Hi, we'd like our own small robot vacuum that also wipes, for people in flats with hard floors: tile, laminate, sealed wood. They want the day's dust, hair and crumbs gone without an app, a map or any setting up. One control on top, press it and it goes. It has to get itself away from walls and out of corners in an ordinary 4 x 3 m room. We plan on 200,000 a year.

It must run under furniture with 75 mm of clear height. The body should be no more than 280 mm across (bristles may stick out further) and weigh under 800 g. It should sweep a path at least 200 mm wide and run for an hour on a charge. The dust box should hold at least 300 ml and come out without tools. The cloth should come off for washing. Count on 100 g of dirt and water on board. It charges from any USB-C charger at 5 V within four hours, and it mustn't drive off with the lead in. The plug is the standard one: an 8.34 x 2.56 mm socket mouth, and a plug grip up to 12.35 x 6.5 mm.

We're a components maker with our own toolroom and with stamping, moulding, turning, die casting and board assembly, plus the usual suppliers for forgings, springs, sintered and headed parts, rubber, cut foam, wire, motors and cells. Final assembly is a line that presses, clips and screws. It has no station for calibrating sensors or loading software, so please design for that.

## Design

**What the brief comes down to**

A 760 g robot at 0.2 m/s hits a wall with 0.5 × 0.76 × 0.2² = 0.015 J, so bumping is harmless. The hard part is leaving the wall again, with nothing to calibrate on the line. The other tight points are 75 mm of height, into which wheels, fan and dust box must stack, and one hour from a light battery.

**Getting off a wall without sensing it**

The usual answer is two separately driven wheels, a bumper with switches, and a controller. It needs software. Side brushes geared to a wheel that reverses would throw dirt outward, so they would want a motor of their own.

I take a swivelling turret instead, with two driven 30 mm wheels on one axle. A vertical spindle drives the axle through a 24:12 bevel pair. The spindle's torque also tries to swing the whole turret. A sprung slider on the turret presses on a cam with two flats, under the roof of the turret's well, and holds it straight ahead or astern. When the robot is blocked, the torque rises, the turret swings over a tip of the cam, and the robot leaves another way. The turret sits 80 mm ahead of centre and 140 mm ahead of two free wheels.

**How hard the cam must hold**

A pull F at the tyres takes F × 15 mm at the axle and twice that at the spindle. With losses, that twists the turret by about 33 F + 4 mN m. Cloth, brushes and free wheels drag an estimated 0.35 N, which makes 16 mN m.

The slider's spring is 36 mm long free and 19.2 mm fitted. At 0.16 N/mm it presses with 2.7 N, about 8.3 mm from the axis: 22 mN m, or about 28 with friction. The turret therefore holds course up to (28 − 4) / 33 = 0.7 N, twice the drag.

Blocked, the tyres must grip enough to pass 28 mN m, which takes a pull of 0.73 N. By itself the turret would carry about 2.7 N, and need a friction of 0.73 / 2.7 = 0.27. Two cold-formed steel weights of 30 g, screwed to the floor on either side of its well, make that 3.3 N and 0.73 / 3.3 = 0.22. A friction of 0.25 then gives 33 × 0.83 + 4 = 31 mN m. That is just enough, and it is why the tyres are soft TPE.

**One motor for wheels and brushes**

A 130-size motor gives 0.6 mN m at 7,500 rpm. A bevel pair 12:24 and spur pairs 10:34, 10:40 and 10:44 make 120:1 to the spindle and 60:1 to the wheels. The wheels turn at 125 rpm, or 0.2 m/s.

The third gear's shaft also drives both brushes, through a pair of equal geared pulleys, so that they turn opposite ways, and two round belts. The belts slip if a brush jams. With a third lost in the gearing, that shaft has 0.6 × 0.65 × 27.2 = 10.6 mN m. The spindle takes 16 / 4.4 = 3.6, and the brushes, at an estimated 5 mN m each, take 5 through their 2:1 pulleys. That leaves about a fifth spare.

The gears are mouldings of module 0.5, and 0.75 in the turret, acetal against nylon at every mesh. Apart from plain bought pins and the motors' own, the shafts are stepped, headed and knurled steel: each hub pressed on them stops on a shoulder. Plain moulded bores serve as bearings.

**Sweeping inward, then lifting**

The brushes stand at x ±81 mm and reach 38.5 mm, so they sweep 239 mm. The intake is only 60 mm wide. A TPE lip behind it has wings that run into the brushes' tracks and funnel the dirt inward. It stops 0.8 mm above the floor, since its drag would swing the turret.

**The fan goes under the dust box**

With the fan behind the box, the box would have about 169 × 35 × 38 mm = 225 ml, which is too little. So the box bridges the fan: a shelf at 37 mm above a fan cover that ends at 35 mm, and two deep wings beside it. The wings give 128 ml, the bridge over the intake 56 and the space above the shelf 268. Corners, filter room, chimney and finger pockets take back about 50, which leaves 400 ml.

Dirt above the edge of the intake's chimney can fall back when the fan stops. With the edge at 43 mm, only about 230 ml would lie below it. So the chimney ends at 48.5 mm: that adds 5.5 × 15.6 = 86 ml, less 7 for the filter and its frame, and makes about 310 ml. Above it 5.3 mm stay free, against 3.5 mm under the intake's mouth.

A 300-size motor turns the 60 mm polypropylene impeller. At 1.4 mN m it runs at 15,000 × (1 − 1.4/5) = 10,800 rpm. I expect 1.4 to 2.4 l/s at 370 to 260 Pa.

**A cloth that only lies there**

A cloth sprung down with 2 N at a friction of 0.3 would drag 0.6 N. With brushes and free wheels on top, that passes the cam's 0.7 N. So the 180 × 44 mm cloth hangs under a loose plate that moves 1.5 mm down and 2.2 mm up, and presses with its own weight, 0.3 to 0.5 N. Hook-and-loop patches let it peel off.

**Mouldings**

At this volume, body, gearbox housing and ducts are injection moulded. The body is ABS, with walls near 1.8 mm. The shell needs one slide, for the charging window and exhaust slots. The gearbox housing is acetal because shafts run in it. The dust box is clear polystyrene, so all its spring legs sit on the ABS cover and filter frame. Filter, cloth and foam seals are die cut.

**Cell, board and leads**

The drive motor takes 0.25 A and the fan 0.68 A, about 0.95 A with the rest. One 1.2 Ah 18650 cell lasts 1.2 / 0.95 = 1.26 h. Two in series would add 36 g, and 5 V could not charge them without a step-up converter.

The cell lies across the rear, beside the fan's outlet. One board under the button carries the latching switch, the charger and an electronic cut-off for each motor. If the drive motor takes more than 0.45 A for 2 s, or the fan more than 1.1 A, both motors stay off until the button is switched off and on again. That lets the start pass, and lies below the 0.65 and 1.5 A of a stall at 3.0 V. Resettable fuses would trip only by 0.7 and 1.8 A, so on a low cell a stalled motor could stay on and start a fire. An inverter cuts the motors while the charging lead is in. The leads to cell, fan and charging socket run along the floor under four hooks, clear of the dust box, and guards keep them off the belts. A fork holds the drive motor's lead low. The cell's plug has three poles, the charging socket's four and the motors' two, so no supply fits a wrong socket.

**Assembly and service**

The two weights are screwed down first, since the gearbox covers one of them. The gearbox is built as a unit and screwed on top of the well. The turret slides up the spindle, and the bevel gear pressed on below it holds it there. The axle follows under a screwed cap. Next come brush shafts and belts, fan, intake, free wheels, cell, socket and board. Six screws from below hold the shell; the front panel snaps in with its button.

The user lifts the lid at two side notches and pulls the box by two finger pockets. Brushes snap on and off by hand.

**Check against the brief**

- Height 65 mm over the button, 75 allowed: met.
- Body 250 mm across, 280 allowed: met. Bristle tips reach 15 mm past the wall.
- Mass about 760 g, estimated, 800 allowed: not shown, and the feelers come on top. The masses of all pieces have to be added up, and a sample weighed.
- Swept width 239 mm, 200 asked: met.
- Dust box about 310 ml below the chimney's edge, of about 400 ml in all, 300 asked: met by calculation. Whether crumbs clear the chimney, and whether air still gets through the filter, which a full box buries by 3.1 mm, has to be tested.
- Dust box out without tools: met.
- Cloth comes off for washing: met.
- One hour: met by calculation, 76 minutes with a new cell.
- 100 g on board: met; it adds about 0.3 N to the turret.
- USB-C: the 13.4 × 7.4 mm window takes the 12.35 × 6.5 mm grip. Met. The socket's 5.1 kΩ resistors ask any USB-C charger for 5 V; to be tested.
- Charging in four hours: 1.2 Ah / 0.5 A = 2.4 h plus the final taper. To be tested.
- Motors off with the lead in: provided in the circuit, to be tested.
- Motors off after a stall: provided in the circuit, to be tested.
- One control, no software or calibration: met.
- A line that only presses, clips and screws: not met yet. The foam parts and the filter are glued; they must come self-adhesive. Motors with their leads soldered on, brushes with their tufts stapled in and cloths with their loops ironed on must reach the line ready made.
- Leaving walls and corners: not met below a friction of 0.25, otherwise to be tested. At full speed it sweeps 0.2 × 0.239 × 3,600 = 170 m² an hour, 14 times a 12 m² room, but the path is random, and astern the cloth and the lip meet the dirt before the intake does. How much of a room gets clean has to be tested.
- Pick-up of dust, hair and crumbs: to be tested; the suction is modest.

Weak spots that must go: there is no drop sensor, so stairs must be blocked off, and the robot's fall can hurt someone. Feelers near the rim must drop over an edge and switch the motors off. Their places and switches have to be worked out for both ends, since the robot also runs astern; their drag and the stopping distance have to be tested. Dusty or wet floors with a friction below 0.25 can still leave the robot pushing at a wall; whether the two weights are enough has to be tested. For such floors the centring spring must become softer, and the drag smaller with it: friction leaves the cam only about 17 mN m to bring the turret home, against the drag's 16. By how much has to be worked out.

Weak spots that stay open: a jammed turret puts 218 mN m / 11 mm = 20 N on a nylon pinion tooth, close to what damp nylon bears, and 22 N with a full cell at 4.2 V. The third gear's pinion and its mate must become wider, by a sum of the stress at the tooth's root. The body isn't watertight; the buyer has to say whether a warning against puddles will do.

The model that follows has no feelers yet. I hold back its release for them, for the pinion and the spring, and for the tests of weights, chimney and cut-offs.

design.py (build123d, millimetres) builds the pieces and their assembly, and ends with product, the parts list, where each made piece names the folder of its shop programs. Its other words: bodies: what moves as one, the first standing still; joins: how the copies of a body hold; joints: a tree, each at 0 in the pose drawn; after: joints that move first; holds_by: the pair that keeps a setting, or hand, or load; lifted: off the floor for this move; stops: copies that meet at the end of a range; couples: gears, screws, belts and cables; followers: pushed along until they touch; rolls: how it runs on the floor; springs: their two ends; cables: drawn only; order: each copy with the way it comes from, and how far; show: about six seconds of the product at work; comes_out: pulls right out; along: threaded on before the wire is fixed; in_place: wound, tied or threaded where it sits; limbs: a latch, tab or flap that bends as part of its piece; yearly: how many are made in a year; spec: the ratings, loads, sizes and flows of such a product; drives: what moves each axis; tools: tool points with their payload. Part 1 of 3:

FILE: design.py
"""Round sweeping and mopping robot. The front is -y; heights are measured from the floor."""

import math

from build123d import *


# Moulding
DRAFT, SLIM = 1, 0.6  # usual and least draft
WALL, THIN = 1.8, 1.4  # walls of the large and of the small mouldings
PLAY, GRIP = 0.2, 0.06  # a running bore is wider, and a pressed bore narrower, than its shaft
GATE_R, GATE_POCKET, GATE_SUNK = 4, 1.8, 0.5  # a wheel's pin gate, and the pocket that keeps its stub under the hub's running face

# Outside
RADIUS, HEIGHT = 125, 65
BASE, LEDGE, RIM, TOP = 9.5, 52, 55.5, 57  # underside, ledge round the top, rim, top
FLOOR, DECK = BASE + WALL, TOP - WALL
BORE = RADIUS - 2  # inside of the shell's wall, at its foot
RIM_R, GROOVE_R, GROOVE_Z = 120.7, 118.7, 51.2
NOTCH_W, NOTCH_X = 15, 121.5
TOP_R, TOP_FLAT_R, TOP_FOOT = 115.6, 113, LEDGE + 0.8  # at the notches a nail goes under the lid's foot
SEAM_Y, SEAM_GAP = -44.3, 0.6
BUTTON_Y, BUTTON_W, BUTTON_R, BUTTON_T = -74, 49, 19, 3.2
BUTTON_BORDER, BUTTON_BEVEL, BUTTON_DISH = 2.6, 2.2, 0.6
BRUSH_X, BRUSH_Y, BRUSH_REACH = 81, -62, 38.5  # both brushes stand symmetric
BRUSH_TURN = {1: 0, -1: 40}
TUFTS, TUFT_SPREAD = 8, 11.5
TUFT_SLOPE = 20  # of the sockets: a straight tuft would end 3 under the floor, which bends it up by 4
TUFT_D, TUFT_ROOT_R, TUFT_ROOT_Z, TUFT_ROOM = 2.8, 8, 7.8, 0.4  # socket, and room under the staple

# Screws: thread, length, pilot hole and its depth, clearance hole, boss
SMALL, SMALL_L, SMALL_PILOT, SMALL_DEPTH, SMALL_HOLE, SMALL_BOSS = 2.2, 6.5, 1.75, 5.9, 2.5, 4.8
LARGE, LARGE_L, LARGE_PILOT, LARGE_DEPTH, LARGE_HOLE, LARGE_BOSS = 2.6, 10, 2.05, 8.2, 2.9, 5.6

# Shell, panels and button inside
CASE_R, CASE_ANGLES, CASE_Z = 110, (10, 52, 128, 170, 250, 290), 40
LID_LEGS, PANEL_LEGS = (-10, 90, 190), (207, 260, 280, 333)
LEG_W, CATCH_Z, BARB, LEG_BEND = 8, 43, 0.5, 3.5
LID_PEGS, PANEL_PEGS, PEG_D = [(98, -32), (-98, -32)], [(60, -50), (-60, -50)], 3
NECK_W, NECK_R, NECK_Z, SLEEVE_Z, TRAVEL, HOOK_W = 30.2, 6, 52.2, 54, 2.5, 5.6
GUIDE_X, GUIDE_D, GUIDE_Z, GUIDE_TOP = 16.5, 3.7, 35.6, 58.8  # 23 of guide: a push at the button's rim doesn't cock it
LAMP_X, LAMP_Y, LAMP_SKIN = 7.3, 2.5, 1  # both lamps stand inside the neck, and shine through the cap
GATE_AT = (0, -50)  # pip on the shell's deck where its sprue is cut off
SKIRT_Z = 20  # top of the chassis's rim
EXHAUST_X, EXHAUST_PITCH, EXHAUSTS = -30, 6, 4

# Wheels and turret
WHEEL_D, WHEEL_W, RIM_D, HUB_L, TREADS, TYRE_STRETCH = 30, 10, 24, 11, 24, 0.6
AXLE_Z, SHAFT, PIN = WHEEL_D / 2, 3, 2
SEAT, COLLAR_D, COLLAR_H = 2.5, 4.5, 1  # the shafts are stepped: each hub stops on a shoulder, and no bore passes over a knurl that isn't its own
TURRET_Y, TRACK = -80, 34.6
WELL_R, ROOF_Z, ROOF_TOP = 29, 31, 32.6
CARRIER_R, CARRIER_W, CARRIER_TOP, CEILING, CAP_Z, CAP_SCREW_Y = 18.5, 23, 24.6, 23, 7.6, 14
THRUST_Z = ROOF_Z + 0.1  # here the gear case's spigot rests on the carrier's hub
PINION_SEAT, PINION_FOOT, PINION_BACK = 3.4, 2, 9.6  # from the middle of the axle
IDLER_X, IDLER_Y, IDLER_PIN_L = 70, 60, 30
IDLER_REACH, IDLER_WINDOW, FINGER_Z = IDLER_PIN_L / 2 + 0.25, 6.8, AXLE_Z - 2.8
WEIGHT_X, WEIGHT_D, WEIGHT_H = 42.5, 21, 12  # two weights of 30 g beside the turret's well: they press its tyres on the floor
WEIGHT_POST = FLOOR + WEIGHT_H - THIN - PLAY  # the screw pulls the weight on the floor, not on its post

# Centring cam under the well's roof, and the turret's sprung slider that bears on it; y from the spindle
CAM_FLAT, CAM_CORNER, CAM_TIP, CAM_Z = 4.5, 9, 11, 26.8
SLIDER_W, SLIDER_T, SLIDER_TOP, SLIDER_FRONT, SLIDER_BACK, SLIDER_SPARE = 19, 1.6, 30.4, -20, 15.5, 0.4
RAIL_IN, RAIL_OUT, RAIL_TOP, ROD_D, ROD_END = 3.2, 5.2, CARRIER_TOP + SLIDER_T, 3.1, 18
SPRING_D, SPRING_WIRE, SPRING_COILS, SPRING_FREE, SPRING_Z = 4.4, 0.4, 22, 36, 28.4  # 0.16 N/mm: 2.7 N on a flat, 3.7 N on a tip
SPRING_START, SPRING_END = CAM_FLAT + SLIDER_T, 25.3

# Gears: module, teeth, profile shift
MODULE, BACKLASH, SHIFT, FACE = 0.5, 0.12, 0.3, 2.5
CLOSER = PLAY / 2  # the shafts stand closer than the pitch circles ask, since the play of their bores parts the gears
BEVEL_PINION, BEVEL_WHEEL, BEVEL_SHIFT, TURRET_MODULE = 12, 24, 0.25, 0.75
PINION, SECOND, THIRD, OUTPUT, TWIN = 10, 34, 40, 44, 28
BEVEL_RATIO = BEVEL_WHEEL / BEVEL_PINION
GEAR_Z, GEAR_H, LOW, HIGH = 34.1, 6.2, 0.4, 3.4  # foot and height of each cluster, and its two levels
CASE_FLOOR, CASE_TOP, CASE_LID = ROOF_TOP + THIN, 40.5, 42

# Gearbox shafts, from the spindle
THIRD_AT = Vector(TWIN * MODULE / 2, -math.sqrt(((PINION + OUTPUT) * MODULE / 2 - CLOSER) ** 2 - (TWIN * MODULE / 2) ** 2))
TWIN_AT = Vector(-THIRD_AT.X, THIRD_AT.Y)
SECOND_AT = THIRD_AT + Vector((PINION + THIRD) * MODULE / 2 - CLOSER, 0)
FIRST_AT = SECOND_AT + Vector((PINION + SECOND) * MODULE / 2 - CLOSER, 0).rotate(Axis.Z, 35)
APEX_X, APEX_GAP, END_PLAY = FIRST_AT.X - CLOSER, 13, 0.1  # the bevels back out by END_PLAY each, and keep a contact ratio of 1.3
MOTOR_X, MOTOR_Y, MOTOR_Z = APEX_X + APEX_GAP, FIRST_AT.Y, 35.6
CASE_SCREWS, CASE_EARS, EAR_ROOTS = [(-9.5, 11), (3, -25.5), (58, 8.5)], [(-21, -10), (25, 9)], [(-8.4, -4), (27, -1)]
SPINDLE_Z, SPINDLE_TOP, BEVEL_TOP = 18.2, 43.2, CEILING - PLAY
PULLEY_SHAFT_Z, PULLEY_JOURNAL, PULLEY_PIN_HEAD, GEAR_PIN_L = 32.9, 2.8, (4.2, 0.9), 10

# Belts and brushes
BELT_D, BELT_Z, SMALL_PULLEY, LARGE_PULLEY = 1.5, 46.2, 10, 20
BELT_RUN = Vector(BRUSH_X, BRUSH_Y - TURRET_Y) - THIRD_AT
PULLEY_Z, PULLEY_H = CASE_LID + 0.1, 5.8
BRUSH_WELL_R, BRUSH_ROOF, POST_TOP, JOURNAL = 15.5, 18.5, 43, 5.6
HEX, HEX_L, BRUSH_SEAT_Z, BRUSH_SEAT_L = 4, 5.5, POST_TOP - 2.5, 8
COLLAR, SNAP_W, SNAP_D = 1, 1.3, 3.25  # collar and groove above the hexagon: the brush snaps into the groove
HUB_D, HUB_Z, SNAP_Z = 25, 3.5, BRUSH_ROOF - PLAY - COLLAR - SNAP_W / 2

# 130 and 300 motors: can, length, boss, shaft
DRIVE_D, DRIVE_FLATS, DRIVE_L, DRIVE_BOSS, DRIVE_BOSS_L, DRIVE_SHAFT_L, DRIVE_TABS = 20.1, 15.1, 25, 6.1, 1.6, 9, 6.6
FAN_MOTOR_D, FAN_MOTOR_L, FAN_BOSS, FAN_SHAFT_L, FAN_SCREW_X = 24.4, 12.3, 6, 7, 8.5
FAN_SCREW_L, DOME_T = 3, 1.5  # no more than 1.5 of a screw may enter the can
MOTOR_PINION_L = APEX_GAP - DRIVE_BOSS_L - END_PLAY

# Fan, from its axis
FAN_Y, FAN_MOTOR_Z, SCROLL_Z, SCROLL_TOP, INLET_Z, INLET_D = 40, 25.2, 14, 28.2, 35, 32
IMPELLER_R, PLATE_Z, PLATE_R, BLADES = 30, 17.4, 24, 9
BLADE_FOOT, BLADE_TIP, BLADE_Z, BLADE_ANGLE = 16.1, 19.1, 21, 21  # blades 3 high at the tip and swept far back: the motor isn't overloaded at any flow
NECK_RING_R, NECK_RING_TOP, SKIRT_FOOT, SEAL_GAP = 25.7, 27.2, 24.7, 0.5  # the impeller's collar runs between two skirts of the cover
SCROLL_R, SCROLL_STEP, TONGUE_X, OUTLET_Y = 33.75, 2.5, -12, 42
FAN_EARS, EAR_Z = [(28.3, 25.8), (29, -28.6), (-31.9, -29.4), (-44.5, 24)], SCROLL_TOP - THIN

# Intake
SLOT_W, SLOT_FRONT, SLOT_BACK, MOUTH_Z, MOUTH_TOP = 60, -33, -23, 3.5, 18.2
LIP_L, LIP_Y, LIP_T, LIP_FLANGE, LIP_Z = 68, -16.5, 1.3, 5, 0.8  # the lip stays off the floor, since its drag would swing the turret
LIP_WING = (47, -27)  # the lip's ends run forward into the brushes' tracks, and funnel the dirt to the slot
STRIP_Y, STRIP_Z, STRIP_PITCH = -8, 16.4, 28

# Dust box
BOX_W, BOX_FRONT, BOX_BACK, BOX_R = 172, -39.5, 66, 14
BOX_Z, BRIDGE_Z, SHELF_Z, BOX_TOP, CHIMNEY_Z = 14.5, 20.2, 37, DECK - THIN, 48.5  # 310 ml lie below the chimney's edge
BOX_Y = (BOX_FRONT + BOX_BACK) / 2
TUNNEL_X, TUNNEL_FRONT, WING_BACK, BOX_WELL_Z = 46, -1.5, 39.5, 42
LATCH_W, LATCH_Z, LATCH_PAD, LATCH_WINDOW = 12, 41, 1.2, BOX_W / 2 - 0.4
COVER_X, COVER_EAR_L, CLICK_W, CLICK_Y, CLICK_BEND = 88.9, 48, 4.4, 17, 3.8  # the cover's ears, and their legs that click under the shell's well
COVER_PLAY, POCKET_Z, KEY_Z = 0.3, 42.7, 40
FILTER_W, FILTER_L, FILTER_Z, FILTER_T, FRAME_PEG_X = 64, 42, 43, 1, 35
FRAME_LEG_X, FRAME_LEG_W = INLET_D / 2 - 0.3, 3.2
FOAM_T = 3  # soft polyurethane, 6 kPa; each seal is squeezed by a third
FLOOR_RIBS = ((50, -48, 44), (70, -50, 43))  # x, front, back: they stiffen the floor, and are the box's feet

# Floating mop: plate and cloth lie on the floor by their own weight, 0.3 N dry and 0.5 N damp
CLOTH_W, CLOTH_L, CLOTH_Y, CLOTH_T, PATCH, PATCH_T, PATCH_X = 180, 44, 17, 3, 25, 2.5, 62
MOP_X, MOP_L, MOP_T, MOP_TOP = CLOTH_W / 2 + 2, CLOTH_L + 2, 2.2, CLOTH_T + PATCH_T + WALL
MOP_LEG_W, MOP_LEG_Y, MOP_PLAY, MOP_DROP, MOP_RISE = 7, 11, 0.35, 1.5, BASE - MOP_TOP

# Cell, charging socket and board
CELL_D, CELL_L, CELL_X, CELL_Y, CELL_Z = 18.4, 68, 22, 92, 22.2  # 18650 with its protection
BAY_D, PAD_W, PAD_L, PAD_T = 19, 8, 30, 2.5
STRAP_Z, STRAP_SPAN = 24, 27
USB_Y, USB_Z, USB_SPAN, USB_EAR_T = 113, 25, 18, 1.6
BOARD_Z, BOARD_T, BOARD_W, BOARD_FRONT, BOARD_BACK, TONGUE_W, TONGUE_FRONT = 45.5, 1.6, 72, 8, 30.5, 22, -7.5  # y from the switch
BOARD_TOP, BOARD_HOLES = BOARD_Z + BOARD_T, [(19, 13), (-19, 13)]
PLUG_PITCH, SOCKET_X = 2, BOARD_W / 2 - 6.25
SOCKETS = {"fan": (-1, 15.2, 2), "charge": (-1, 24.4, 4), "drive": (1, 15.2, 2), "cell": (1, 24.4, 3)}  # end of the board, y, poles: each supply fits its own only
SWITCH_W, SWITCH_H, SWITCH_OUT, STEM_W, SWITCH_PIN, SWITCH_ROW = 8.5, 8.2, 12.5, 3.3, 2.5, 5
WIRE, CLIP_X, CLIP_END, CLIP_Z, CLIP_W, CLIP_YS = 1.3, 36.9, 45, FLOOR + 2.2, 4, (-36, -10)
GUARD_X, GUARD_Y, GUARD_TOP = 44, -63, 50.5
FORK_X, FORK_Y, FORK_Z = 56, BUTTON_Y + SOCKETS["drive"][1], 25

ON = (Align.CENTER, Align.CENTER, Align.MIN)
UNDER = (Align.CENTER, Align.CENTER, Align.MAX)
CUT = Mode.SUBTRACT


def lean(height, angle=DRAFT):
    return abs(height) * math.tan(math.radians(angle))


def polar(r, angle):
    return r * math.cos(math.radians(angle)), r * math.sin(math.radians(angle))


def bearing(way):
    return math.degrees(math.atan2(way.Y, way.X))


def section(*points, blend=None):
    """A half section in (r, z) to revolve; blend maps corners, by number, to radii."""
    with BuildSketch() as half:
        Polygon(*points, align=None)
        for k, r in (blend or {}).items():
            fillet(half.vertices().sort_by_distance((*points[k], 0))[0], r)
    return Plane.XZ * half.sketch


def oblong(x0, x1, y0, y1, r=0):
    with BuildSketch() as plan:
        with Locations(((x0 + x1) / 2, (y0 + y1) / 2)):
            RectangleRounded(x1 - x0, y1 - y0, r) if r else Rectangle(x1 - x0, y1 - y0)
    return plan.sketch


def square(width, r=0):
    return oblong(-width / 2, width / 2, -width / 2, width / 2, r)


def slab(plan, root, tip, mode=Mode.ADD, angle=DRAFT):
    """A drafted extrusion: the plan lies at the height root, and narrows toward tip."""
    solid = extrude(plan, abs(tip - root), taper=angle, mode=Mode.PRIVATE).solid()
    add(Pos(0, 0, root) * (solid if (solid.center().Z > 0) == (tip > root) else solid.mirror(Plane.XY)), mode=mode)


def peg(d, root, tip, mode=Mode.ADD, angle=DRAFT):
    """A drafted boss or cored hole, d across at its tip."""
    ends = d / 2 + lean(tip - root, angle), d / 2
    with Locations((0, 0, (root + tip) / 2)):
        Cone(*(ends if tip > root else ends[::-1]), abs(tip - root), mode=mode)


def hole(d, mouth, end, lead=0.3, angle=0):
    """A hole, d across at the height mouth, with a lead-in chamfer; a deep one narrows toward its end by the angle."""
    way = math.copysign(lead, end - mouth)
    rim = [(d / 2 + lead, mouth), (d / 2, mouth + way)] if lead else [(d / 2, mouth)]
    add(revolve(section((0, mouth), *rim, (d / 2 - lean(end - mouth, angle), end), (0, end)), Axis.Z, mode=Mode.PRIVATE), mode=CUT)


def gate_pocket(face, floor):
    with Locations((GATE_R, 0)):
        hole(GATE_POCKET, face, floor, 0, 10)


def turns(angles):
    return Locations(*[Rot(0, 0, a) for a in angles])


def flank(module, teeth, shift):
    """An involute flank as (radius, half the tooth's angle) from its start to the tip, and the root radius."""
    pitch, pressure = module * teeth / 2, math.radians(20)
    base, root, tip = pitch * math.cos(pressure), pitch - module * (1.35 - shift), pitch + module * (1 + shift)
    half = (math.pi * module / 2 + 2 * shift * module * math.tan(pressure) - BACKLASH / 2) / (2 * pitch) + math.tan(pressure) - pressure
    start = max(base, root)
    radii = [start + (tip - start) * f for f in (0, 0.45, 1)]
    return [(r, math.degrees(half - math.tan(math.acos(base / r)) + math.acos(base / r))) for r in radii], root


def spur(teeth, shift):
    """The outline of a spur gear, with a tooth on +x."""
    points, root = flank(MODULE, teeth, shift)
    (foot, wide), (tip, land) = points[0], points[-1]
    edges = []
    for k in range(teeth):
        mid, after = 360 * k / teeth, 360 * (k + 1) / teeth
        edges += [Edge.make_three_point_arc(*[polar(r, mid + s * a) for r, a in points]) for s in (-1, 1)]
        edges += [Edge.make_line(polar(tip, mid - land), polar(tip, mid + land)), Edge.make_line(polar(root, mid + wide), polar(root, after - wide))]
        if foot > root:
            edges += [Edge.make_line(polar(root, mid + s * wide), polar(foot, mid + s * wide)) for s in (-1, 1)]
    face = Face(Wire.combine(edges)[0])
    return face if face.normal_at().Z > 0 else -face


def bevel_gaps(module, teeth, mate, shift):
    """The tooth gaps of a straight bevel gear whose apex is the origin, with a tooth on +x."""
    cone = math.atan2(teeth, mate)
    virtual = teeth / math.cos(cone)
    points, root = flank(module, virtual, shift)
    side = [Vector(*polar(r, 180 / virtual - a)) for r, a in points]
    foot, over = side[0] * (root / points[0][0]), side[-1] + Vector(0.3 * module, 0.05 * module)
    other = lambda p: Vector(p.X, -p.Y)
    edges = [Edge.make_three_point_arc(*side), Edge.make_three_point_arc(*map(other, side)), Edge.make_line(foot, other(foot))]
    edges += [Edge.make_line(a, b) for a, b in ((side[-1], over), (over, other(over)), (other(over), other(side[-1])))]
    if points[0][0] > root:
        edges += [Edge.make_line(foot, side[0]), Edge.make_line(other(foot), other(side[0]))]
    back = Plane((0, 0, module * math.hypot(teeth, mate) / 2 / math.cos(cone)), x_dir=(math.cos(cone), 0, -math.sin(cone)), z_dir=(math.sin(cone), 0, math.cos(cone)))
    gap = Wire.combine(edges)[0]
    ends = [gap.moved(back.location).scale(f, about=(0, 0, 0)) for f in (0.6, 1.2)]
    cutter = Solid.make_loft(ends, ruled=True)
    return [cutter.rotate(Axis.Z, 360 * (k + 0.5) / teeth) for k in range(teeth)]


def bevel_wheel(module):
    """The toothed disc of a bevel wheel, teeth down, above its apex."""
    k = module / MODULE
    with BuildPart() as disc:
        revolve(section((0, 3 * k), (4.3 * k, 3 * k), (4.4 * k, 1.91 * k), (6.16 * k, 2.67 * k), (6.16 * k, 4.7 * k), (0, 4.7 * k)), Axis.Z)
        add(bevel_gaps(module, BEVEL_WHEEL, BEVEL_PINION, -BEVEL_SHIFT), mode=CUT)
    return disc.part


def bevel_pinion(module):
    """The toothed cone of a bevel pinion, above its apex."""
    k = module / MODULE
    with BuildPart() as cone:
        revolve(section((0, 4.35 * k), (2.7 * k, 4.35 * k), (3.55 * k, 5.72 * k), (3.55 * k, 6.4 * k), (0, 6.4 * k)), Axis.Z)
        add(bevel_gaps(module, BEVEL_PINION, BEVEL_WHEEL, BEVEL_SHIFT), mode=CUT)
    return cone.part


def meshed(turn, at, teeth, mate_at, mate):
    """How far a gear is turned so that it meshes with one that stands at the angle turn."""
    line = bearing(mate_at - at)
    return line + 180 + 180 / mate + (line - turn) * teeth / mate


def slot_plan(grow):
    """The intake: straight behind, arched in front."""
    x, front, back = SLOT_W / 2 + grow, SLOT_FRONT - grow, SLOT_BACK + grow
    with BuildSketch() as plan:
        with BuildLine():
            Polyline((x, front + 3.5), (x, back), (-x, back), (-x, front + 3.5))
            ThreePointArc((-x, front + 3.5), (0, front), (x, front + 3.5))
        make_face()
        fillet(plan.vertices(), 1.5 + max(grow, 0) * 0.8)
    return plan.sketch


def scroll_plan(grow, end=OUTLET_Y):
    """The fan's volute: three arcs about the corners of a small square, and a straight outlet."""
    a, r = SCROLL_STEP / 2, SCROLL_R + grow
    tongue = (TONGUE_X + grow, math.sqrt(r * r - (TONGUE_X + grow - a) ** 2) - a)
    right, front, left = (r + a, -a), (-a, -r - 3 * a), (-r - 5 * a, a)
    with BuildSketch() as plan:
        with BuildLine():
            Polyline(tongue, (tongue[0], end), (left[0], end), left)
            RadiusArc(left, front, -r - 4 * a)
            RadiusArc(front, right, -r - 2 * a)
            ThreePointArc(right, (a, r - a), tongue)
        make_face()
    return plan.sketch


def box_plan(grow):
    return oblong(-BOX_W / 2 - grow, BOX_W / 2 + grow, BOX_FRONT - grow, BOX_BACK + grow, BOX_R + grow)


def ear_plan(grow):
    return oblong(-COVER_X - grow, COVER_X + grow, BOX_Y - COVER_EAR_L / 2 - grow, BOX_Y + COVER_EAR_L / 2 + grow, 1 + grow)


def filter_plan(grow):
    return oblong(-FILTER_W / 2 - grow, FILTER_W / 2 + grow, -FILTER_L / 2 - grow, FILTER_L / 2 + grow, 4 + grow)


def lip_plan(grow):
    """The lip's blade: straight behind the intake, with two wings."""
    (x, y), half, t = LIP_WING, LIP_L / 2, LIP_T + grow
    slope = (LIP_Y - y) / (x - half)
    rise, end = math.hypot(1, slope), x + grow
    side = [(half - grow * (rise - 1) / slope, LIP_Y - grow), (end, y - grow * (slope + rise)), (end, y - grow * slope + t * rise), (half + t * (rise - 1) / slope, LIP_Y + t)]
    with BuildSketch() as plan:
        Polygon(*side, *[(-u, v) for u, v in side[::-1]], align=None)
        fillet(plan.vertices().group_by(Axis.Y)[-1], 4 + t)
        fillet(plan.vertices().filter_by_position(Axis.Y, LIP_Y - grow - 0.01, LIP_Y - grow + 0.01), 4 - grow)
    return plan.sketch


def cam_plan():
    """Two flats, for ahead and astern, and two tips that the slider can't rest on."""
    side = [(CAM_CORNER, -CAM_FLAT), (CAM_TIP, 0), (CAM_CORNER, CAM_FLAT)]
    with BuildSketch() as plan:
        Polygon(*side, *[(-x, -y) for x, y in side], align=None)
        fillet(plan.vertices(), 1)
    return plan.sketch


def guide_window(grow):
    r = GUIDE_D / 2 + 2 + grow
    return oblong(-GUIDE_X - r, GUIDE_X + r, -r, r, r - 0.5)


def wedge(plan, root, tip, angle=DRAFT):
    with BuildPart() as block:
        slab(plan, root, tip, angle=angle)
    return block.part


def leg_slot():
    return wedge(oblong(TOP_R - 1.9, TOP_R + 0.45, -LEG_W / 2 - 0.4, LEG_W / 2 + 0.4), LEDGE, CATCH_Z, SLIM)


def leg_blank():
    return wedge(oblong(TOP_R - 5, TOP_R + 5, -LEG_W / 2, LEG_W / 2), TOP_FOOT + 1, CATCH_Z - 4)


CASE_AT = [polar(CASE_R, a) for a in CASE_ANGLES]
BRUSH_AT = [(s * BRUSH_X, BRUSH_Y) for s in (1, -1)]
IDLER_AT = [(s * IDLER_X, IDLER_Y) for s in (1, -1)]
STRIP_AT = [(k * STRIP_PITCH, STRIP_Y) for k in (-1, 0, 1)]
WEIGHT_AT = [(s * WEIGHT_X, TURRET_Y) for s in (1, -1)]
STRAP_AT = [(CELL_X, CELL_Y + s * STRAP_SPAN / 2) for s in (1, -1)]
USB_AT = [(s * USB_SPAN / 2, USB_Y) for s in (1, -1)]
EAR_AT = [(x, y + TURRET_Y) for x, y in CASE_EARS]
BOARD_AT = [(x, y + BUTTON_Y) for x, y in BOARD_HOLES]
FAN_AT = [(x, y + FAN_Y) for x, y in FAN_EARS]
GUIDE_AT = [(s * GUIDE_X, BUTTON_Y) for s in (1, -1)]
EXHAUST_AT = [EXHAUST_X + (k - (EXHAUSTS - 1) / 2) * EXHAUST_PITCH for k in range(EXHAUSTS)]


# ---- Body

def make_shell():
    under, step = LEDGE - WALL, TOP_R - 2.1
    with BuildPart() as shell:
        revolve(section(
            (BORE, BASE), (RADIUS, BASE), (RADIUS - lean(RIM - BASE, SLIM), RIM), (RIM_R, RIM),
            (GROOVE_R + 0.4, GROOVE_Z), (GROOVE_R - 0.4, GROOVE_Z), (GROOVE_R - 0.6, LEDGE),
            (step, LEDGE), (step - 0.1, DECK - 1.3), (step - 1.5, DECK), (0, DECK),
            (0, DECK - WALL), (step - 2, DECK - WALL), (step - WALL, under), (GROOVE_R - 1.7, under), (GROOVE_R - 1.3, under - 0.6),
            (GROOVE_R + 1.6, under - 0.6), (RIM_R + 0.8, RIM - 2.2), (BORE - lean(RIM - 2.2 - BASE, SLIM), RIM - 2.2), blend={2: 0.6, 3: 0.6}), Axis.Z)
        # side notches, with the wall carried round behind them
        with BuildPart(mode=Mode.PRIVATE) as backing:
            slab(oblong(NOTCH_X - 2.1, RADIUS + 2, -NOTCH_W / 2 - 2.2, NOTCH_W / 2 + 2.2, 2.5), LEDGE, BASE, angle=SLIM)
            slab(oblong(GROOVE_R - 1, NOTCH_X, -NOTCH_W / 2, NOTCH_W / 2), LEDGE, under + 0.2)
            slab(oblong(RIM_R, RADIUS, -NOTCH_W / 2 - 2.2, NOTCH_W / 2 + 2.2), RIM - 1, LEDGE, angle=SLIM)
            peg(2 * (BORE + 0.5), BASE, RIM, Mode.INTERSECT)
        with BuildSketch(mode=Mode.PRIVATE) as notch:
            Polygon((NOTCH_X, 1 - NOTCH_W / 2), (RADIUS + 2.5, -1 - NOTCH_W / 2), (RADIUS + 2.5, 1 + NOTCH_W / 2), (NOTCH_X, NOTCH_W / 2 - 1), align=None)
            fillet(notch.vertices().group_by(Axis.X)[0], 2.2)
        with turns((0, 180)):
            add(backing.part)
            slab(notch.sketch, RIM + 0.5, BASE - 1, CUT, SLIM)
            slab(oblong(GROOVE_R - 1, RADIUS, 0.6 - NOTCH_W / 2, NOTCH_W / 2 - 0.6), RIM + 0.5, LEDGE, CUT, 3)
            slab(oblong(NOTCH_X - 3, RADIUS, -2, 2), BASE, BASE + 1.5, CUT, 10)  # pry slot
        # well for the dust box, and the opening for the button
        slab(box_plan(0.4 + 1.6), DECK - WALL, BOX_WELL_Z)
        slab(ear_plan(0.55 + 1.6), DECK - WALL, BOX_WELL_Z)
        slab(box_plan(0.45), DECK, BOX_WELL_Z, CUT)
        slab(ear_plan(0.6), DECK, BOX_WELL_Z, CUT)
        with Locations((0, BUTTON_Y)):
            slab(square(NECK_W + 4.7, NECK_R + 2.3), DECK, DECK - WALL, CUT)
            slab(guide_window(0.4), DECK, DECK - WALL, CUT)
        # keepers for the legs of lid and panel, and holes for their pegs
        with turns(LID_LEGS + PANEL_LEGS):
            slab(oblong(TOP_R - 1.1, TOP_R + 1.9, -LEG_W / 2 - 1.7, LEG_W / 2 + 1.7), under + 0.1, CATCH_Z, angle=SLIM)
            add(leg_slot(), mode=CUT)
        with Locations(*LID_PEGS, *PANEL_PEGS):
            hole(PEG_D + 0.3, DECK, DECK - WALL)
        with Locations(GATE_AT):
            peg(4.4, DECK, RIM)
        with Locations(*CASE_AT):
            peg(LARGE_BOSS, DECK - 1.5, CASE_Z)
            hole(LARGE_PILOT, CASE_Z, LEDGE, angle=SLIM)
        # rear wall: a window for the grip of a USB-C plug, and exhaust slots
        with BuildSketch(Plane.XZ.offset(-RADIUS - 1)):
            with Locations((0, USB_Z)):
                RectangleRounded(13.4, 7.4, 2.5)
            with Locations(*[(x, 29) for x in EXHAUST_AT]):
                SlotOverall(15, 3, rotation=90)
        extrude(amount=11, taper=DRAFT, mode=CUT)
    return shell.part


def top_disc(front):
    """The part of the bevelled top that lies ahead of the seam, or behind it."""
    with BuildPart() as disc:
        revolve(section((0, TOP), (TOP_FLAT_R, TOP), (TOP_R - 0.1, DECK), (TOP_R, TOP_FOOT), (TOP_R - WALL, TOP_FOOT),
                        (TOP_R - WALL - 0.1, DECK - 1.1), (TOP_R - 3.2, DECK), (0, DECK), blend={1: 1.5, 2: 1}), Axis.Z)
        span = (-2 * RADIUS, SEAM_Y - SEAM_GAP / 2) if front else (SEAM_Y + SEAM_GAP / 2, 2 * RADIUS)
        slab(oblong(-2 * RADIUS, 2 * RADIUS, *span), LEDGE, TOP + 1, Mode.INTERSECT, SLIM)
    return disc.part


def top_leg(ramp):
    """A springy leg under the top's edge; its barb's back slopes by ramp, so that it lets go, or is square."""
    face, tip, back = TOP_R + 0.1, TOP_R + 0.35 + BARB, CATCH_Z - (0.05 if ramp else PLAY)
    with BuildPart() as leg:
        revolve(section((TOP_R - 1.3, TOP_FOOT), (TOP_R, TOP_FOOT), (face, back + ramp / 3), (tip, back - ramp * 2 / 3),
                        (tip, CATCH_Z - 0.9), (face - 0.3, CATCH_Z - 2.8), (TOP_R - 0.9, CATCH_Z - 2.8)), Axis.Z)
        add(leg_blank(), mode=Mode.INTERSECT)
    return leg.part


def make_lid():
    with BuildPart() as lid:
        add(top_disc(front=False))
        detent = top_leg(0.75)
        with turns(LID_LEGS):
            add(detent)
        with Locations(*LID_PEGS):
            peg(PEG_D - 0.1, DECK, DECK - 3.5)
            hole(1.2, DECK - 3.5, DECK, 0)
    return lid.part


def make_front_panel():
    with BuildPart() as panel:
        add(top_disc(front=True))
        hook = top_leg(0)
        with turns(PANEL_LEGS):
            add(hook)
        with Locations(*PANEL_PEGS):
            peg(PEG_D - 0.1, DECK, DECK - 3.5)
            hole(1.2, DECK - 3.5, DECK, 0)
        with Locations(GATE_AT):
            peg(5.4, DECK, RIM + 0.1, CUT, 45)
        with Locations((0, BUTTON_Y)):  # sleeve round the button's neck, and its stop
            stop = HEIGHT - BUTTON_T - TRAVEL
            slab(square(NECK_W + 4, NECK_R + 2), TOP, stop)
            slab(square(NECK_W + 4, NECK_R + 2), DECK, SLEEVE_Z)
            slab(square(NECK_W + 1.1, NECK_R + 0.5), stop, SLEEVE_Z, CUT, SLIM)
            slab(guide_window(0.1), stop, SLEEVE_Z, CUT, SLIM)
    return panel.part


def make_button():
    under = HEIGHT - BUTTON_T
    with BuildPart() as button:
        slab(square(BUTTON_W, BUTTON_R), under, HEIGHT, angle=3)
        fillet(button.faces().sort_by(Axis.Z)[-1].edges(), 1.2)
        slab(square(BUTTON_W - 2 * BUTTON_BORDER, BUTTON_R - BUTTON_BORDER), HEIGHT, HEIGHT - BUTTON_DISH, CUT, math.degrees(math.atan2(BUTTON_BEVEL, BUTTON_DISH)))
        # neck, slit into a hooked leg in front and behind
        slab(square(NECK_W, NECK_R), under, NECK_Z, angle=SLIM)
        slab(square(NECK_W - 2.3, NECK_R - 1.15), NECK_Z, under, CUT, SLIM)
        with GridLocations(HOOK_W + 1.5, 0, 2, 1):
            slab(oblong(-0.75, 0.75, -NECK_W, NECK_W), NECK_Z, under, CUT, SLIM)
        face, back = NECK_W / 2 - 0.3, SLEEVE_Z - PLAY
        barb = extrude(section((face, NECK_Z), (face + 1.35, back - 0.3), (face + 1.35, back), (face, back)), HOOK_W / 2 - 0.2, both=True, mode=Mode.PRIVATE)
        with turns((90, 270)):
            add(barb)
        with GridLocations(2 * GUIDE_X, 0, 2, 1):  # two long tubes run on the chassis's pins
            peg(GUIDE_D + 2.7, under, GUIDE_Z, angle=SLIM)
            hole(GUIDE_D + 0.25 + 2 * lean(GUIDE_TOP - GUIDE_Z + TRAVEL, SLIM), GUIDE_Z, under, angle=SLIM)
        with Locations((LAMP_X, LAMP_Y), (-LAMP_X, LAMP_Y)):
            peg(3, under, HEIGHT - BUTTON_DISH - LAMP_SKIN, CUT, 35)
        stem = BOARD_TOP + SWITCH_OUT  # socket that is pushed on the switch's stem
        peg(STEM_W + 3.3, under, stem - 1.6)
        peg(STEM_W - 0.8, stem, under, CUT)
        slab(square(STEM_W - GRIP), stem - 1.6, stem, CUT, 0)
    return button.part


def idler_room(grow, foot):
    """The hood over an idler wheel, or the room in it."""
    r = WHEEL_D / 2 + 1.7 + grow
    with BuildPart() as room:
        slab(oblong(-HUB_L / 2 - 0.6 - grow, HUB_L / 2 + 0.6 + grow, 0.1 - r, r - 0.1, 2 + grow), foot, AXLE_Z + r + 1)
        with BuildSketch(Plane.YZ):
            with Locations((0, AXLE_Z)):
                Circle(r)
                Rectangle(2 * r, AXLE_Z, align=(Align.CENTER, Align.MAX))
        extrude(amount=HUB_L, both=True, mode=Mode.INTERSECT)
    return room.part


def idler_slot():
    """The window in the floor through which an idler's pin goes in, and its seat in the hood."""
    half = SHAFT / 2 + 0.05
    with BuildPart() as slot:
        slab(oblong(-IDLER_REACH, IDLER_REACH, -IDLER_WINDOW / 2, IDLER_WINDOW / 2), BASE, FINGER_Z, angle=0)
        with BuildSketch(Plane.YZ):
            with Locations((0, AXLE_Z - 0.05)):
                Circle(half)
            Polygon((-half - 0.1, FINGER_Z), (half + 0.1, FINGER_Z), (half, AXLE_Z - 0.05), (-half, AXLE_Z - 0.05), align=None)
        extrude(amount=HUB_L, both=True)
    return slot.part


def idler_finger(side):
    """A springy finger that runs from the hood along an idler's pin, with a barb under the pin at its tip."""
    tip, face, crest = IDLER_REACH - 0.6, side * (SHAFT / 2 + 0.2), side * (SHAFT / 2 - 0.35)
    with BuildPart() as finger:
        slab(oblong(HUB_L / 2 + 1.5, tip, *sorted((face, face + side))), FINGER_Z, AXLE_Z, angle=0)
        with BuildSketch(Plane.YZ.offset(tip)):
            Polygon(*[(face, AXLE_Z - 0.3), (crest, AXLE_Z - 1.05), (crest, AXLE_Z - 1.4), (face, FINGER_Z)][::side], align=None)
        extrude(amount=1.2, dir=(-1, 0, 0))
    return finger.part


def clip_window():
    return wedge(oblong(CLIP_X, CLIP_END + 0.4, -CLIP_W / 2 - 0.4, CLIP_W / 2 + 0.4), BASE, FLOOR, 0)


def make_chassis():
    edge = BORE - 1  # the gap takes up the shrinkage; the collars of the posts centre the shell
    with BuildPart() as chassis:
        revolve(section((0, BASE), (edge, BASE), (edge - 0.15, SKIRT_Z - 1), (edge - 0.6, SKIRT_Z), (edge - 1.6, SKIRT_Z), (edge - WALL, FLOOR), (0, FLOOR), blend={5: 1}), Axis.Z)
        with turns((0, 180)):
            slab(oblong(NOTCH_X - 3, RADIUS + 5, -NOTCH_W / 2 - 3.2, NOTCH_W / 2 + 3.2, 2), SKIRT_Z, BASE, CUT, SLIM)
        gusset = extrude(section((edge - 6, FLOOR), (edge - 1, FLOOR), (edge - 1, SKIRT_Z - 1)), 0.6, both=True, mode=Mode.PRIVATE)
        with turns((-12, 25, 40, 66, 80, 100, 116, 140, 155, 192, 232, 262, 278, 308)):
            add(gusset)
        # wells, hoods and posts
        with Locations((0, TURRET_Y)):
            peg(2 * (WELL_R + 1.2), FLOOR, ROOF_TOP)
        with Locations(*BRUSH_AT):
            peg(2 * (BRUSH_WELL_R + 1.6), FLOOR, BRUSH_ROOF + WALL)
            peg(JOURNAL + 3, BRUSH_ROOF, POST_TOP, angle=SLIM)
            hole(JOURNAL + PLAY, POST_TOP, BRUSH_ROOF + 3, angle=SLIM)
        hood, room, slot = idler_room(1.6, FLOOR), idler_room(0, BASE), idler_slot()
        with Locations(*IDLER_AT):
            add(hood)
            with turns((0, 180)):  # stops for the pin's ends
                slab(oblong(IDLER_REACH, IDLER_REACH + THIN, -2.7, 2.7), FLOOR, AXLE_Z + 1)
        with Locations(*CASE_AT):
            peg(LARGE_BOSS + 3, FLOOR, CASE_Z + 1.5, angle=SLIM)
            hole(LARGE_BOSS + 0.4, CASE_Z + 1.5, CASE_Z, 0.5)
        with Locations(*FAN_AT):
            peg(LARGE_BOSS, FLOOR, EAR_Z)
            hole(LARGE_PILOT, EAR_Z, EAR_Z - LARGE_DEPTH, angle=SLIM)
            peg(LARGE_HOLE, BASE, EAR_Z - LARGE_DEPTH - THIN, CUT)
        for places, foot, top in ((EAR_AT, ROOF_TOP, CASE_TOP), (BOARD_AT, ROOF_TOP, BOARD_Z), (STRAP_AT, FLOOR, STRAP_Z),
                                  (USB_AT, FLOOR, USB_Z - USB_EAR_T / 2), (STRIP_AT, FLOOR, STRIP_Z), (WEIGHT_AT, FLOOR, WEIGHT_POST)):
            with Locations(*places):
                peg(SMALL_BOSS, foot, top)
                hole(SMALL_PILOT, top, top - SMALL_DEPTH, angle=SLIM)
        with Locations(*USB_AT):  # ribs that take the push of the plug
            slab(oblong(-0.6, 0.6, 2, edge - USB_Y - 1.3), FLOOR, SKIRT_Z - 1)
        clip = extrude(section((CLIP_X - 1.2, FLOOR), (CLIP_X, FLOOR), (CLIP_X, CLIP_Z), (CLIP_END - 1, CLIP_Z), (CLIP_END - 0.7, CLIP_Z - 0.4), (CLIP_END, CLIP_Z - 0.4),
                               (CLIP_END, CLIP_Z + 1.2), (CLIP_X - 1.2, CLIP_Z + 1.2)), CLIP_W / 2, both=True, mode=Mode.PRIVATE)
        with Locations(*[(0, y) for y in CLIP_YS]), turns((0, 180)):  # hooks that keep the leads from under the dust box
            add(clip)
            add(clip_window(), mode=CUT)
        with Locations((0, GUARD_Y)), GridLocations(2 * GUARD_X, 0, 2, 1):  # guards between the leads and the belts
            slab(oblong(-5.4, 5.4, -1, 1), FLOOR, GUARD_TOP, angle=SLIM)
        with Locations((FORK_X, FORK_Y)):  # fork that holds the drive motor's lead low
            slab(oblong(-0.9, 0.9, -3.2, 3.2), FLOOR, FORK_Z + 4, angle=SLIM)
            slab(oblong(-2, 2, -WIRE - 0.1, WIRE + 0.1), FORK_Z + 4, FORK_Z - WIRE, CUT, SLIM)
        with Locations(*GUIDE_AT):  # pins that guide the button
            peg(GUIDE_D, ROOF_TOP, GUIDE_TOP - 0.5, angle=SLIM)
            peg(GUIDE_D - 2 * lean(0.5, 40), GUIDE_TOP - 0.5, GUIDE_TOP, angle=40)
        # rib under the drive motor, ribs under the dust box, cradle for the cell
        with Locations((MOTOR_X + 14, MOTOR_Y + TURRET_Y)):
            slab(oblong(-0.8, 0.8, -9, 9), FLOOR, MOTOR_Z - DRIVE_FLATS / 2 - THIN, angle=SLIM)
        for x, front, back in FLOOR_RIBS:
            with GridLocations(2 * x, 0, 2, 1):
                slab(oblong(-0.8, 0.8, front, back), FLOOR, BOX_Z)
        with BuildPart(mode=Mode.PRIVATE) as cradle:
            with GridLocations(40, 0, 2, 1):
                slab(oblong(-0.8, 0.8, -BAY_D / 2 - 1.8, BAY_D / 2 + 1.8), FLOOR, CELL_Z - 1)
            with Locations((0, 0, CELL_Z)):
                Cylinder(BAY_D / 2, CELL_L, rotation=(0, 90, 0), mode=CUT)
            with GridLocations(CELL_L + 2.7, 0, 2, 1):
                slab(oblong(-0.75, 0.75, -5, 5), FLOOR, CELL_Z - 4)
        add(Pos(CELL_X, CELL_Y) * cradle.part)
        # what is cored from below
        with Locations((0, TURRET_Y)):
            peg(2 * (WELL_R - 0.4), BASE, ROOF_Z, CUT)
            slab(cam_plan(), ROOF_Z, CAM_Z, angle=SLIM)  # centring cam, greased
            slab(oblong(-CAM_CORNER, CAM_CORNER, 1.25 - CAM_FLAT, CAM_FLAT - 1.25, 3), CAM_Z, ROOF_Z, CUT, SLIM)
            hole(SHAFT + 3.2, ROOF_TOP, ROOF_Z)
        with Locations(*GUIDE_AT):
            peg(1.8, ROOF_Z, GUIDE_Z + 1, CUT)
        with Locations(*BRUSH_AT):
            peg(2 * BRUSH_WELL_R, BASE, BRUSH_ROOF, CUT)
            hole(SHAFT + PLAY, BRUSH_ROOF, BRUSH_ROOF + 3, 0.15)
        with Locations(*IDLER_AT):
            add(room, mode=CUT)
            add(slot, mode=CUT)
            with turns((0, 180)):
                add([idler_finger(1), idler_finger(-1)])
        for places, under, top in ((EAR_AT, ROOF_Z, CASE_TOP), (BOARD_AT, ROOF_Z, BOARD_Z), (STRAP_AT + USB_AT, BASE, STRAP_Z), (WEIGHT_AT, BASE, WEIGHT_POST)):
            with Locations(*places):
                peg(SMALL_HOLE, under, top - SMALL_DEPTH - THIN, CUT)
        with Locations(*CASE_AT):
            peg(LARGE_BOSS, BASE, CASE_Z - WALL, CUT, SLIM)
            hole(LARGE_HOLE, CASE_Z - WALL, CASE_Z)
        slab(slot_plan(THIN + 0.15), FLOOR, BASE, CUT)
        slab(lip_plan(0.15), FLOOR, BASE, CUT)
        with Locations((0, CLOTH_Y)), GridLocations(0, 2 * MOP_LEG_Y, 1, 2), turns((0, 180)):  # slots for the mop plate's legs
            slab(oblong(MOP_X - 2.3, MOP_X + MOP_PLAY, -MOP_LEG_W / 2 - MOP_PLAY, MOP_LEG_W / 2 + MOP_PLAY), FLOOR, BASE, CUT, 0)
        with Locations(*[(x, 98) for x in EXHAUST_AT]):
            slab(oblong(-1.75, 1.75, -9, 9, 1), FLOOR, BASE, CUT)
    return chassis.part


# ---- Gearbox

def case_lobes(grow):
    """Centre and diameter of the room round each gear."""
    return [(at, MODULE * (teeth + 4) + 2 * grow) for at, teeth in ((Vector(), OUTPUT), (THIRD_AT, THIRD), (SECOND_AT, SECOND), (FIRST_AT, BEVEL_WHEEL), (TWIN_AT, PINION))]


def motor_bay(grow):
    return oblong(MOTOR_X - 0.1 - grow, MOTOR_X + DRIVE_L + 0.3 + grow, MOTOR_Y - DRIVE_D / 2 - 0.2 - grow, MOTOR_Y + DRIVE_D / 2 + 0.2 + grow, 0.5 + grow)


def pinion_bay(grow):
    return oblong(FIRST_AT.X + 3.8 - grow, MOTOR_X - 0.1 - THIN + grow, MOTOR_Y - 4.4 - grow, MOTOR_Y + 4.4 + grow, 0.5 + grow)


def terminal_notch():
    rear = MOTOR_X + DRIVE_L
    return wedge(oblong(rear - 1, rear + 3, MOTOR_Y - DRIVE_TABS - 1.4, MOTOR_Y + DRIVE_TABS + 1.4), CASE_TOP, MOTOR_Z - DRIVE_BOSS / 2 - 0.3)


def make_gear_case():
    bed = MOTOR_Z - DRIVE_FLATS / 2
    with BuildPart() as case:
        for at, d in case_lobes(THIN):
            with Locations(at):
                peg(d, CASE_TOP, ROOF_TOP)
        slab(pinion_bay(THIN), CASE_TOP, MOTOR_Z - 4.1 - THIN)
        slab(motor_bay(THIN), CASE_TOP, bed - THIN)
        with Locations(*CASE_SCREWS):
            peg(SMALL_BOSS, CASE_TOP, ROOF_TOP)
        peg(SHAFT + 2.95, ROOF_TOP, THRUST_Z)  # spigot in the well's roof, and the turret's thrust bearing
        for at, d in case_lobes(0):
            with Locations(at):
                peg(d, CASE_TOP, CASE_FLOOR, CUT)
        slab(pinion_bay(0), CASE_TOP, MOTOR_Z - 4.1, CUT)
        slab(motor_bay(0), CASE_TOP, bed, CUT, SLIM)
        with Locations((MOTOR_X + DRIVE_L, MOTOR_Y)), GridLocations(0, DRIVE_D - 2.7, 1, 2):  # crush ribs wedge the motor against its front wall
            slab(oblong(-0.07, 0.8, -0.55, 0.55), bed, MOTOR_Z + 3, angle=SLIM)
        add(terminal_notch(), mode=CUT)
        with BuildSketch(Plane.YZ.offset(MOTOR_X)):
            with Locations((MOTOR_Y, MOTOR_Z)):
                Circle(DRIVE_BOSS / 2 + 0.05)
                Trapezoid(DRIVE_BOSS + 0.1, 6, 92, align=(Align.CENTER, Align.MIN))
        extrude(amount=-2.5, mode=CUT)
        hole(SHAFT + PLAY, CASE_FLOOR, ROOF_Z)
        with Locations(THIRD_AT):
            hole(PIN + PLAY, CASE_FLOOR, ROOF_TOP, 0.2)
        with Locations(FIRST_AT, SECOND_AT):
            hole(PIN - GRIP / 2, CASE_FLOOR, ROOF_TOP, 0.2)
        with Locations(*CASE_SCREWS):
            hole(SMALL_PILOT, CASE_TOP, CASE_FLOOR, angle=SLIM)
    return case.part


def make_gear_lid():
    roof, pin_top = MOTOR_Z + DRIVE_FLATS / 2, ROOF_TOP + GEAR_PIN_L + 0.1
    with BuildPart() as lid:
        with BuildSketch(Plane.XY.offset(CASE_TOP)):
            for at, d in case_lobes(THIN + 0.15):
                with Locations(at):
                    Circle(d / 2)
            add(pinion_bay(THIN))
            with Locations(*CASE_SCREWS):
                Circle(SMALL_BOSS / 2 + 0.15)
            for ear, root in zip(CASE_EARS, EAR_ROOTS):
                add(SlotCenterPoint((Vector(ear) + Vector(root)) / 2, ear, 8, mode=Mode.PRIVATE))
        extrude(amount=CASE_LID - CASE_TOP)
        slab(motor_bay(THIN), CASE_TOP, roof + THIN)
        slab(motor_bay(0), CASE_TOP, roof, CUT)
        peg(SHAFT + 2.8, CASE_LID, BOARD_Z)  # bearing of the spindle, and a rest for the board
        hole(SEAT + PLAY, CASE_TOP, BOARD_Z)
        with Locations(FIRST_AT, SECOND_AT):  # pads take the gears' thrust
            peg(PIN + 2.6, CASE_LID, pin_top + 1.2)
            peg(PIN + 2.6, CASE_TOP, GEAR_Z + GEAR_H + END_PLAY)
            hole(PIN + 0.03, GEAR_Z + GEAR_H + END_PLAY, pin_top)
        with Locations(THIRD_AT):
            hole(PULLEY_JOURNAL + PLAY, CASE_TOP, CASE_LID, 0.15)
        with Locations(TWIN_AT):
            peg(PIN + 2.8, CASE_TOP, GEAR_Z + HIGH)
            hole(PIN - GRIP / 2, CASE_LID, GEAR_Z + HIGH, 0.15)
        with Locations(*CASE_SCREWS, *CASE_EARS):
            hole(SMALL_HOLE, CASE_LID, CASE_TOP, 0)
    return lid.part


def make_motor_pinion():
    with BuildPart() as pinion:
        add(bevel_pinion(MODULE))
        peg(PIN + 2.3, 6.4, MOTOR_PINION_L)  # the hub runs against the motor's bush, and takes up the rotor's end play
        hole(PIN - GRIP, MOTOR_PINION_L, 4, 0.2)
    return pinion.part


def make_first_gear():
    apex = MOTOR_Z - GEAR_Z
    with BuildPart() as gear:
        add(Pos(0, 0, apex) * bevel_wheel(MODULE))
        extrude(Pos(0, 0, LOW / 2) * spur(PINION, SHIFT), apex + 3)
        Cylinder(PIN / 2 + 0.9, LOW, align=ON)
        hole(PIN + PLAY, 0, GEAR_H, 0.2)
    return gear.part


def make_second_gear():
    with BuildPart() as gear:
        Cylinder(PIN / 2 + 0.9, GEAR_H, align=ON)
        extrude(Pos(0, 0, LOW) * spur(SECOND, -SHIFT), FACE)
        extrude(Pos(0, 0, LOW + FACE) * spur(PINION, SHIFT), GEAR_H - FACE - 1.5 * LOW)
        hole(PIN + PLAY, 0, GEAR_H, 0.2)
        gate_pocket(LOW, LOW + GATE_SUNK)
    return gear.part


def make_third_gear():
    with BuildPart() as gear:
        Cylinder(PIN / 2 + 0.9, GEAR_H, align=ON)
        extrude(Pos(0, 0, HIGH) * spur(THIRD, -SHIFT), FACE)
        extrude(Pos(0, 0, LOW / 2) * spur(PINION, SHIFT), HIGH - LOW / 2)
        hole(PIN - GRIP, GEAR_H, 0, 0.2)
        gate_pocket(HIGH + FACE, HIGH + FACE - GATE_SUNK)
    return gear.part


def make_output_gear():
    with BuildPart() as gear:
        extrude(Pos(0, 0, LOW) * spur(OUTPUT, -SHIFT), FACE)
        peg(SHAFT + 2.4, LOW, GEAR_H)
        hole(COLLAR_D + PLAY, LOW, COLLAR_H, 0)
        hole(SHAFT - GRIP, COLLAR_H, GEAR_H)
    return gear.part


def belt_groove(pitch, z):
    with Locations((0, 0, z)):
        Torus(pitch / 2 + 0.1, BELT_D / 2 + 0.1, mode=CUT)

def geared_pulley(bore):
    with BuildPart() as pulley:
        Cylinder(SMALL_PULLEY / 2 - 2, LOW, align=ON)
        extrude(Pos(0, 0, LOW / 2) * spur(TWIN, 0), FACE - LOW / 2)
        mid, r = BELT_Z - PULLEY_Z, SMALL_PULLEY / 2
        revolve(section((0, FACE - 0.5), (r + 0.8, FACE - 0.5), (r + 0.8, mid - 1.1), (r + 0.1, mid - 0.85), (r + 0.1, mid + 0.85), (r + 0.8, mid + 1.1), (r + 0.8, PULLEY_H),
                        (3.4, PULLEY_H), (3.3, FACE), (2.3, FACE), (2.2, PULLEY_H), (0, PULLEY_H)), Axis.Z)
        belt_groove(SMALL_PULLEY, mid)
        hole(bore, 0, PULLEY_H, 0.2)
    return pulley.part


def make_drive_pulley():
    return geared_pulley(PIN - GRIP)


def make_twin_pulley():
    return geared_pulley(SEAT + PLAY)


def plain_shaft(d, length):
    with BuildPart() as shaft:
        Cylinder(d / 2, length, align=ON)
        chamfer(shaft.edges().filter_by(GeomType.CIRCLE), d / 10)
    return shaft.part


def shaft_profile(foot, *steps):
    """The half section of a shaft that starts at the height foot; each step is a diameter and the height where it ends."""
    points = []
    for d, end in steps:
        points, foot = [*points, (d / 2, foot), (d / 2, end)], end
    (r0, z0), *middle, (r1, z1) = points
    return [(0, z0), (r0 - 0.3, z0), (r0, z0 + 0.3), *middle, (r1, z1 - 0.3), (r1 - 0.3, z1), (0, z1)]


def shank_profile(*steps):
    """The same for a shank that starts under a head, at the height 0."""
    return [(steps[0][0] / 2, 0), *shaft_profile(0, *steps)[3:]]


def stepped_shaft(steps):
    with BuildPart() as shaft:
        revolve(section(*shaft_profile(*steps)), Axis.Z)
    return shaft.part


SPINDLE = SPINDLE_Z, (SEAT, BEVEL_TOP), (SHAFT, GEAR_Z), (COLLAR_D, GEAR_Z + COLLAR_H), (SHAFT, GEAR_Z + GEAR_H), (SEAT, SPINDLE_TOP)
PULLEY_SHAFT = PULLEY_SHAFT_Z, (PIN, GEAR_Z + GEAR_H), (PULLEY_JOURNAL, PULLEY_Z), (PIN, PULLEY_Z + PULLEY_H)
PULLEY_PIN_Z = PULLEY_Z + PULLEY_H + 0.1
PULLEY_PIN = -PULLEY_PIN_HEAD[1], (PULLEY_PIN_HEAD[0], 0), (SEAT, PULLEY_PIN_Z - CASE_LID), (PIN, PULLEY_PIN_Z - GEAR_Z - HIGH)
AXLE = (-(TRACK + HUB_L) / 2, (SEAT, -(TRACK - HUB_L) / 2), (SHAFT, PINION_FOOT - COLLAR_H), (COLLAR_D, PINION_FOOT), (PINION_SEAT, PINION_BACK),
        (SHAFT, (TRACK - HUB_L) / 2), (SEAT, (TRACK + HUB_L) / 2))


def make_spindle():  # knurled under the bevel gear and the output gear
    return stepped_shaft(SPINDLE)


def make_pulley_shaft():  # knurled under the third gear and the pulley
    return stepped_shaft(PULLEY_SHAFT)


def make_pulley_pin():  # knurled at its tip
    return stepped_shaft(PULLEY_PIN)


# ---- Turret and wheels

def carrier_plan(grow):
    with BuildSketch() as plan:
        Circle(CARRIER_R + grow)
        Rectangle(CARRIER_W + 2 * grow, 3 * CARRIER_R, mode=Mode.INTERSECT)
        fillet(plan.vertices(), 3 + grow)
    return plan.sketch


def axle_seat():
    with Locations((0, 0, AXLE_Z)):
        Cylinder((SHAFT + PLAY) / 2, 2 * CARRIER_W, rotation=(0, 90, 0), mode=CUT)


def make_turret_carrier():
    track, stop, pocket = RAIL_OUT + 0.15, SLIDER_FRONT - SLIDER_SPARE, SPRING_D / 2 + 0.15
    tray, block = oblong(-track - 1.3, track + 1.3, stop - THIN, SPRING_END - 2, 1), oblong(-pocket - 1.3, pocket + 1.3, SPRING_END - 3, SPRING_END + THIN)
    with BuildPart() as carrier:
        slab(carrier_plan(0.1), CARRIER_TOP, AXLE_Z, angle=SLIM)
        slab(carrier_plan(-1.7), AXLE_Z, CEILING, CUT, SLIM)
        peg(SHAFT + 2.6, CARRIER_TOP, THRUST_Z)  # the hub bears the weight on its end, and rocks enough to load both wheels alike
        # track for the slider, with a stop in front and a pocket for the spring behind
        slab(tray, CARRIER_TOP, CEILING)
        slab(block, CARRIER_TOP, CEILING)
        with GridLocations(2 * track + 1.2, 0, 2, 1):
            slab(oblong(-0.6, 0.6, stop + 1, SPRING_END - 4), CARRIER_TOP, RAIL_TOP - PLAY)
        slab(oblong(-RAIL_IN - 1, RAIL_IN + 1, stop - THIN + 0.1, stop), CARRIER_TOP, SPRING_Z + 0.8, angle=SLIM)
        slab(block, CARRIER_TOP, SLIDER_TOP, angle=SLIM)
        slab(oblong(-pocket, pocket, SPRING_END - 4, SPRING_END + 0.03), SLIDER_TOP, SPRING_Z - pocket, CUT, SLIM)
        with GridLocations(0, 2 * CAP_SCREW_Y, 1, 2):
            peg(SMALL_BOSS + 1.2, CEILING, AXLE_Z)
            peg(SMALL_BOSS - 0.6, AXLE_Z, AXLE_Z - 1)
            hole(SMALL_PILOT, AXLE_Z - 1, CEILING, angle=SLIM)
        hole(SHAFT + 0.15, THRUST_Z, CEILING)
        axle_seat()
    return carrier.part


def make_slider():
    face = CAM_FLAT - lean(ROOF_Z - RAIL_TOP, SLIM)
    with BuildPart() as slider:
        slab(oblong(-RAIL_OUT, RAIL_OUT, SLIDER_FRONT, SLIDER_BACK), RAIL_TOP, CARRIER_TOP)
        for front, back in ((SLIDER_FRONT + THIN, face), (SPRING_START, SLIDER_BACK + 1)):
            slab(oblong(-RAIL_IN, RAIL_IN, front, back), CARRIER_TOP, RAIL_TOP, CUT)
        slab(oblong(-RAIL_OUT, RAIL_OUT, SLIDER_FRONT, SLIDER_FRONT + THIN), RAIL_TOP, SPRING_Z + 0.8, angle=SLIM)
        slab(oblong(-SLIDER_W / 2, SLIDER_W / 2, face, SPRING_START), RAIL_TOP, SLIDER_TOP, angle=SLIM)  # the face that bears on the cam
        chamfer(slider.faces().sort_by(Axis.Z)[-1].edges().sort_by(Axis.Y)[0], 0.7)
        with BuildSketch(Plane.XZ.offset(-ROD_END)):  # the spring's rod
            with Locations((0, SPRING_Z)):
                Circle(ROD_D / 2)
        extrude(amount=ROD_END - SPRING_START + 0.5)
        chamfer(slider.faces().sort_by(Axis.Y)[-1].edges(), 0.5)
    return slider.part


def make_centring_spring():
    with BuildPart() as spring:
        Cylinder(SPRING_D / 2, SPRING_END - SPRING_START, align=ON)
        Cylinder(SPRING_D / 2 - SPRING_WIRE, SPRING_END - SPRING_START, align=ON, mode=CUT)
    return spring.part


def make_turret_cap():
    with BuildPart() as cap:
        slab(carrier_plan(0), AXLE_Z, CAP_Z, angle=SLIM)
        slab(carrier_plan(-1.7), AXLE_Z, CAP_Z + THIN, CUT, SLIM)
        with GridLocations(0, 2 * CAP_SCREW_Y, 1, 2):
            peg(SMALL_BOSS + 2.4, CAP_Z + THIN, AXLE_Z)
            peg(SMALL_BOSS - 0.2, CAP_Z, AXLE_Z - 1 - THIN, CUT)
            peg(SMALL_BOSS - 0.4, AXLE_Z, AXLE_Z - 1, CUT)
            hole(SMALL_HOLE, AXLE_Z - 1 - THIN, AXLE_Z, 0)
        axle_seat()
    return cap.part


def make_bevel_gear():
    top = BEVEL_TOP - AXLE_Z
    with BuildPart() as gear:
        add(bevel_wheel(TURRET_MODULE))
        peg(SHAFT + 3, 5, SPINDLE_Z - AXLE_Z)
        peg(SHAFT + 3, 6, top)
        hole(SEAT - GRIP, top, 0, 0.15)
    return gear.part


def make_axle_pinion():
    with BuildPart() as pinion:
        add(bevel_pinion(TURRET_MODULE))
        peg(PINION_SEAT + 1.9, 7, PINION_FOOT)
        hole(PINION_SEAT - GRIP, PINION_FOOT, PINION_BACK, 0.2)
    return pinion.part


def make_axle():  # knurled under the pinion and both wheels
    return stepped_shaft(AXLE)


def wheel(bore, lead):
    r, w = RIM_D / 2, WHEEL_W / 2
    with BuildPart() as hub:
        half = [(3.1, HUB_L / 2), (3.2, THIN / 2), (r - THIN, THIN / 2), (r - THIN + 0.1, w), (r - 0.3, w), (r - 0.08, w - 0.8), (r, 2.6), (r, 1.2), (r + 0.6, 0.8)]
        revolve(section((0, HUB_L / 2), *half, *[(x, -z) for x, z in half[::-1]], (0, -HUB_L / 2)), Axis.Z)
        with turns((0, 60, 120)):
            for side in (1, -1):
                slab(oblong(0.8 - r, r - 0.8, -0.55, 0.55), 0, side * 3.5)
        for side in (1, -1):
            hole(bore, side * HUB_L / 2, side * 2.5, lead, SLIM)
        hole(bore - 2 * lean(HUB_L / 2 - 2.5, SLIM), 2.5, -2.5, 0)
    return hub.part


def make_fixed_wheel():
    return wheel(SEAT, 0.15)
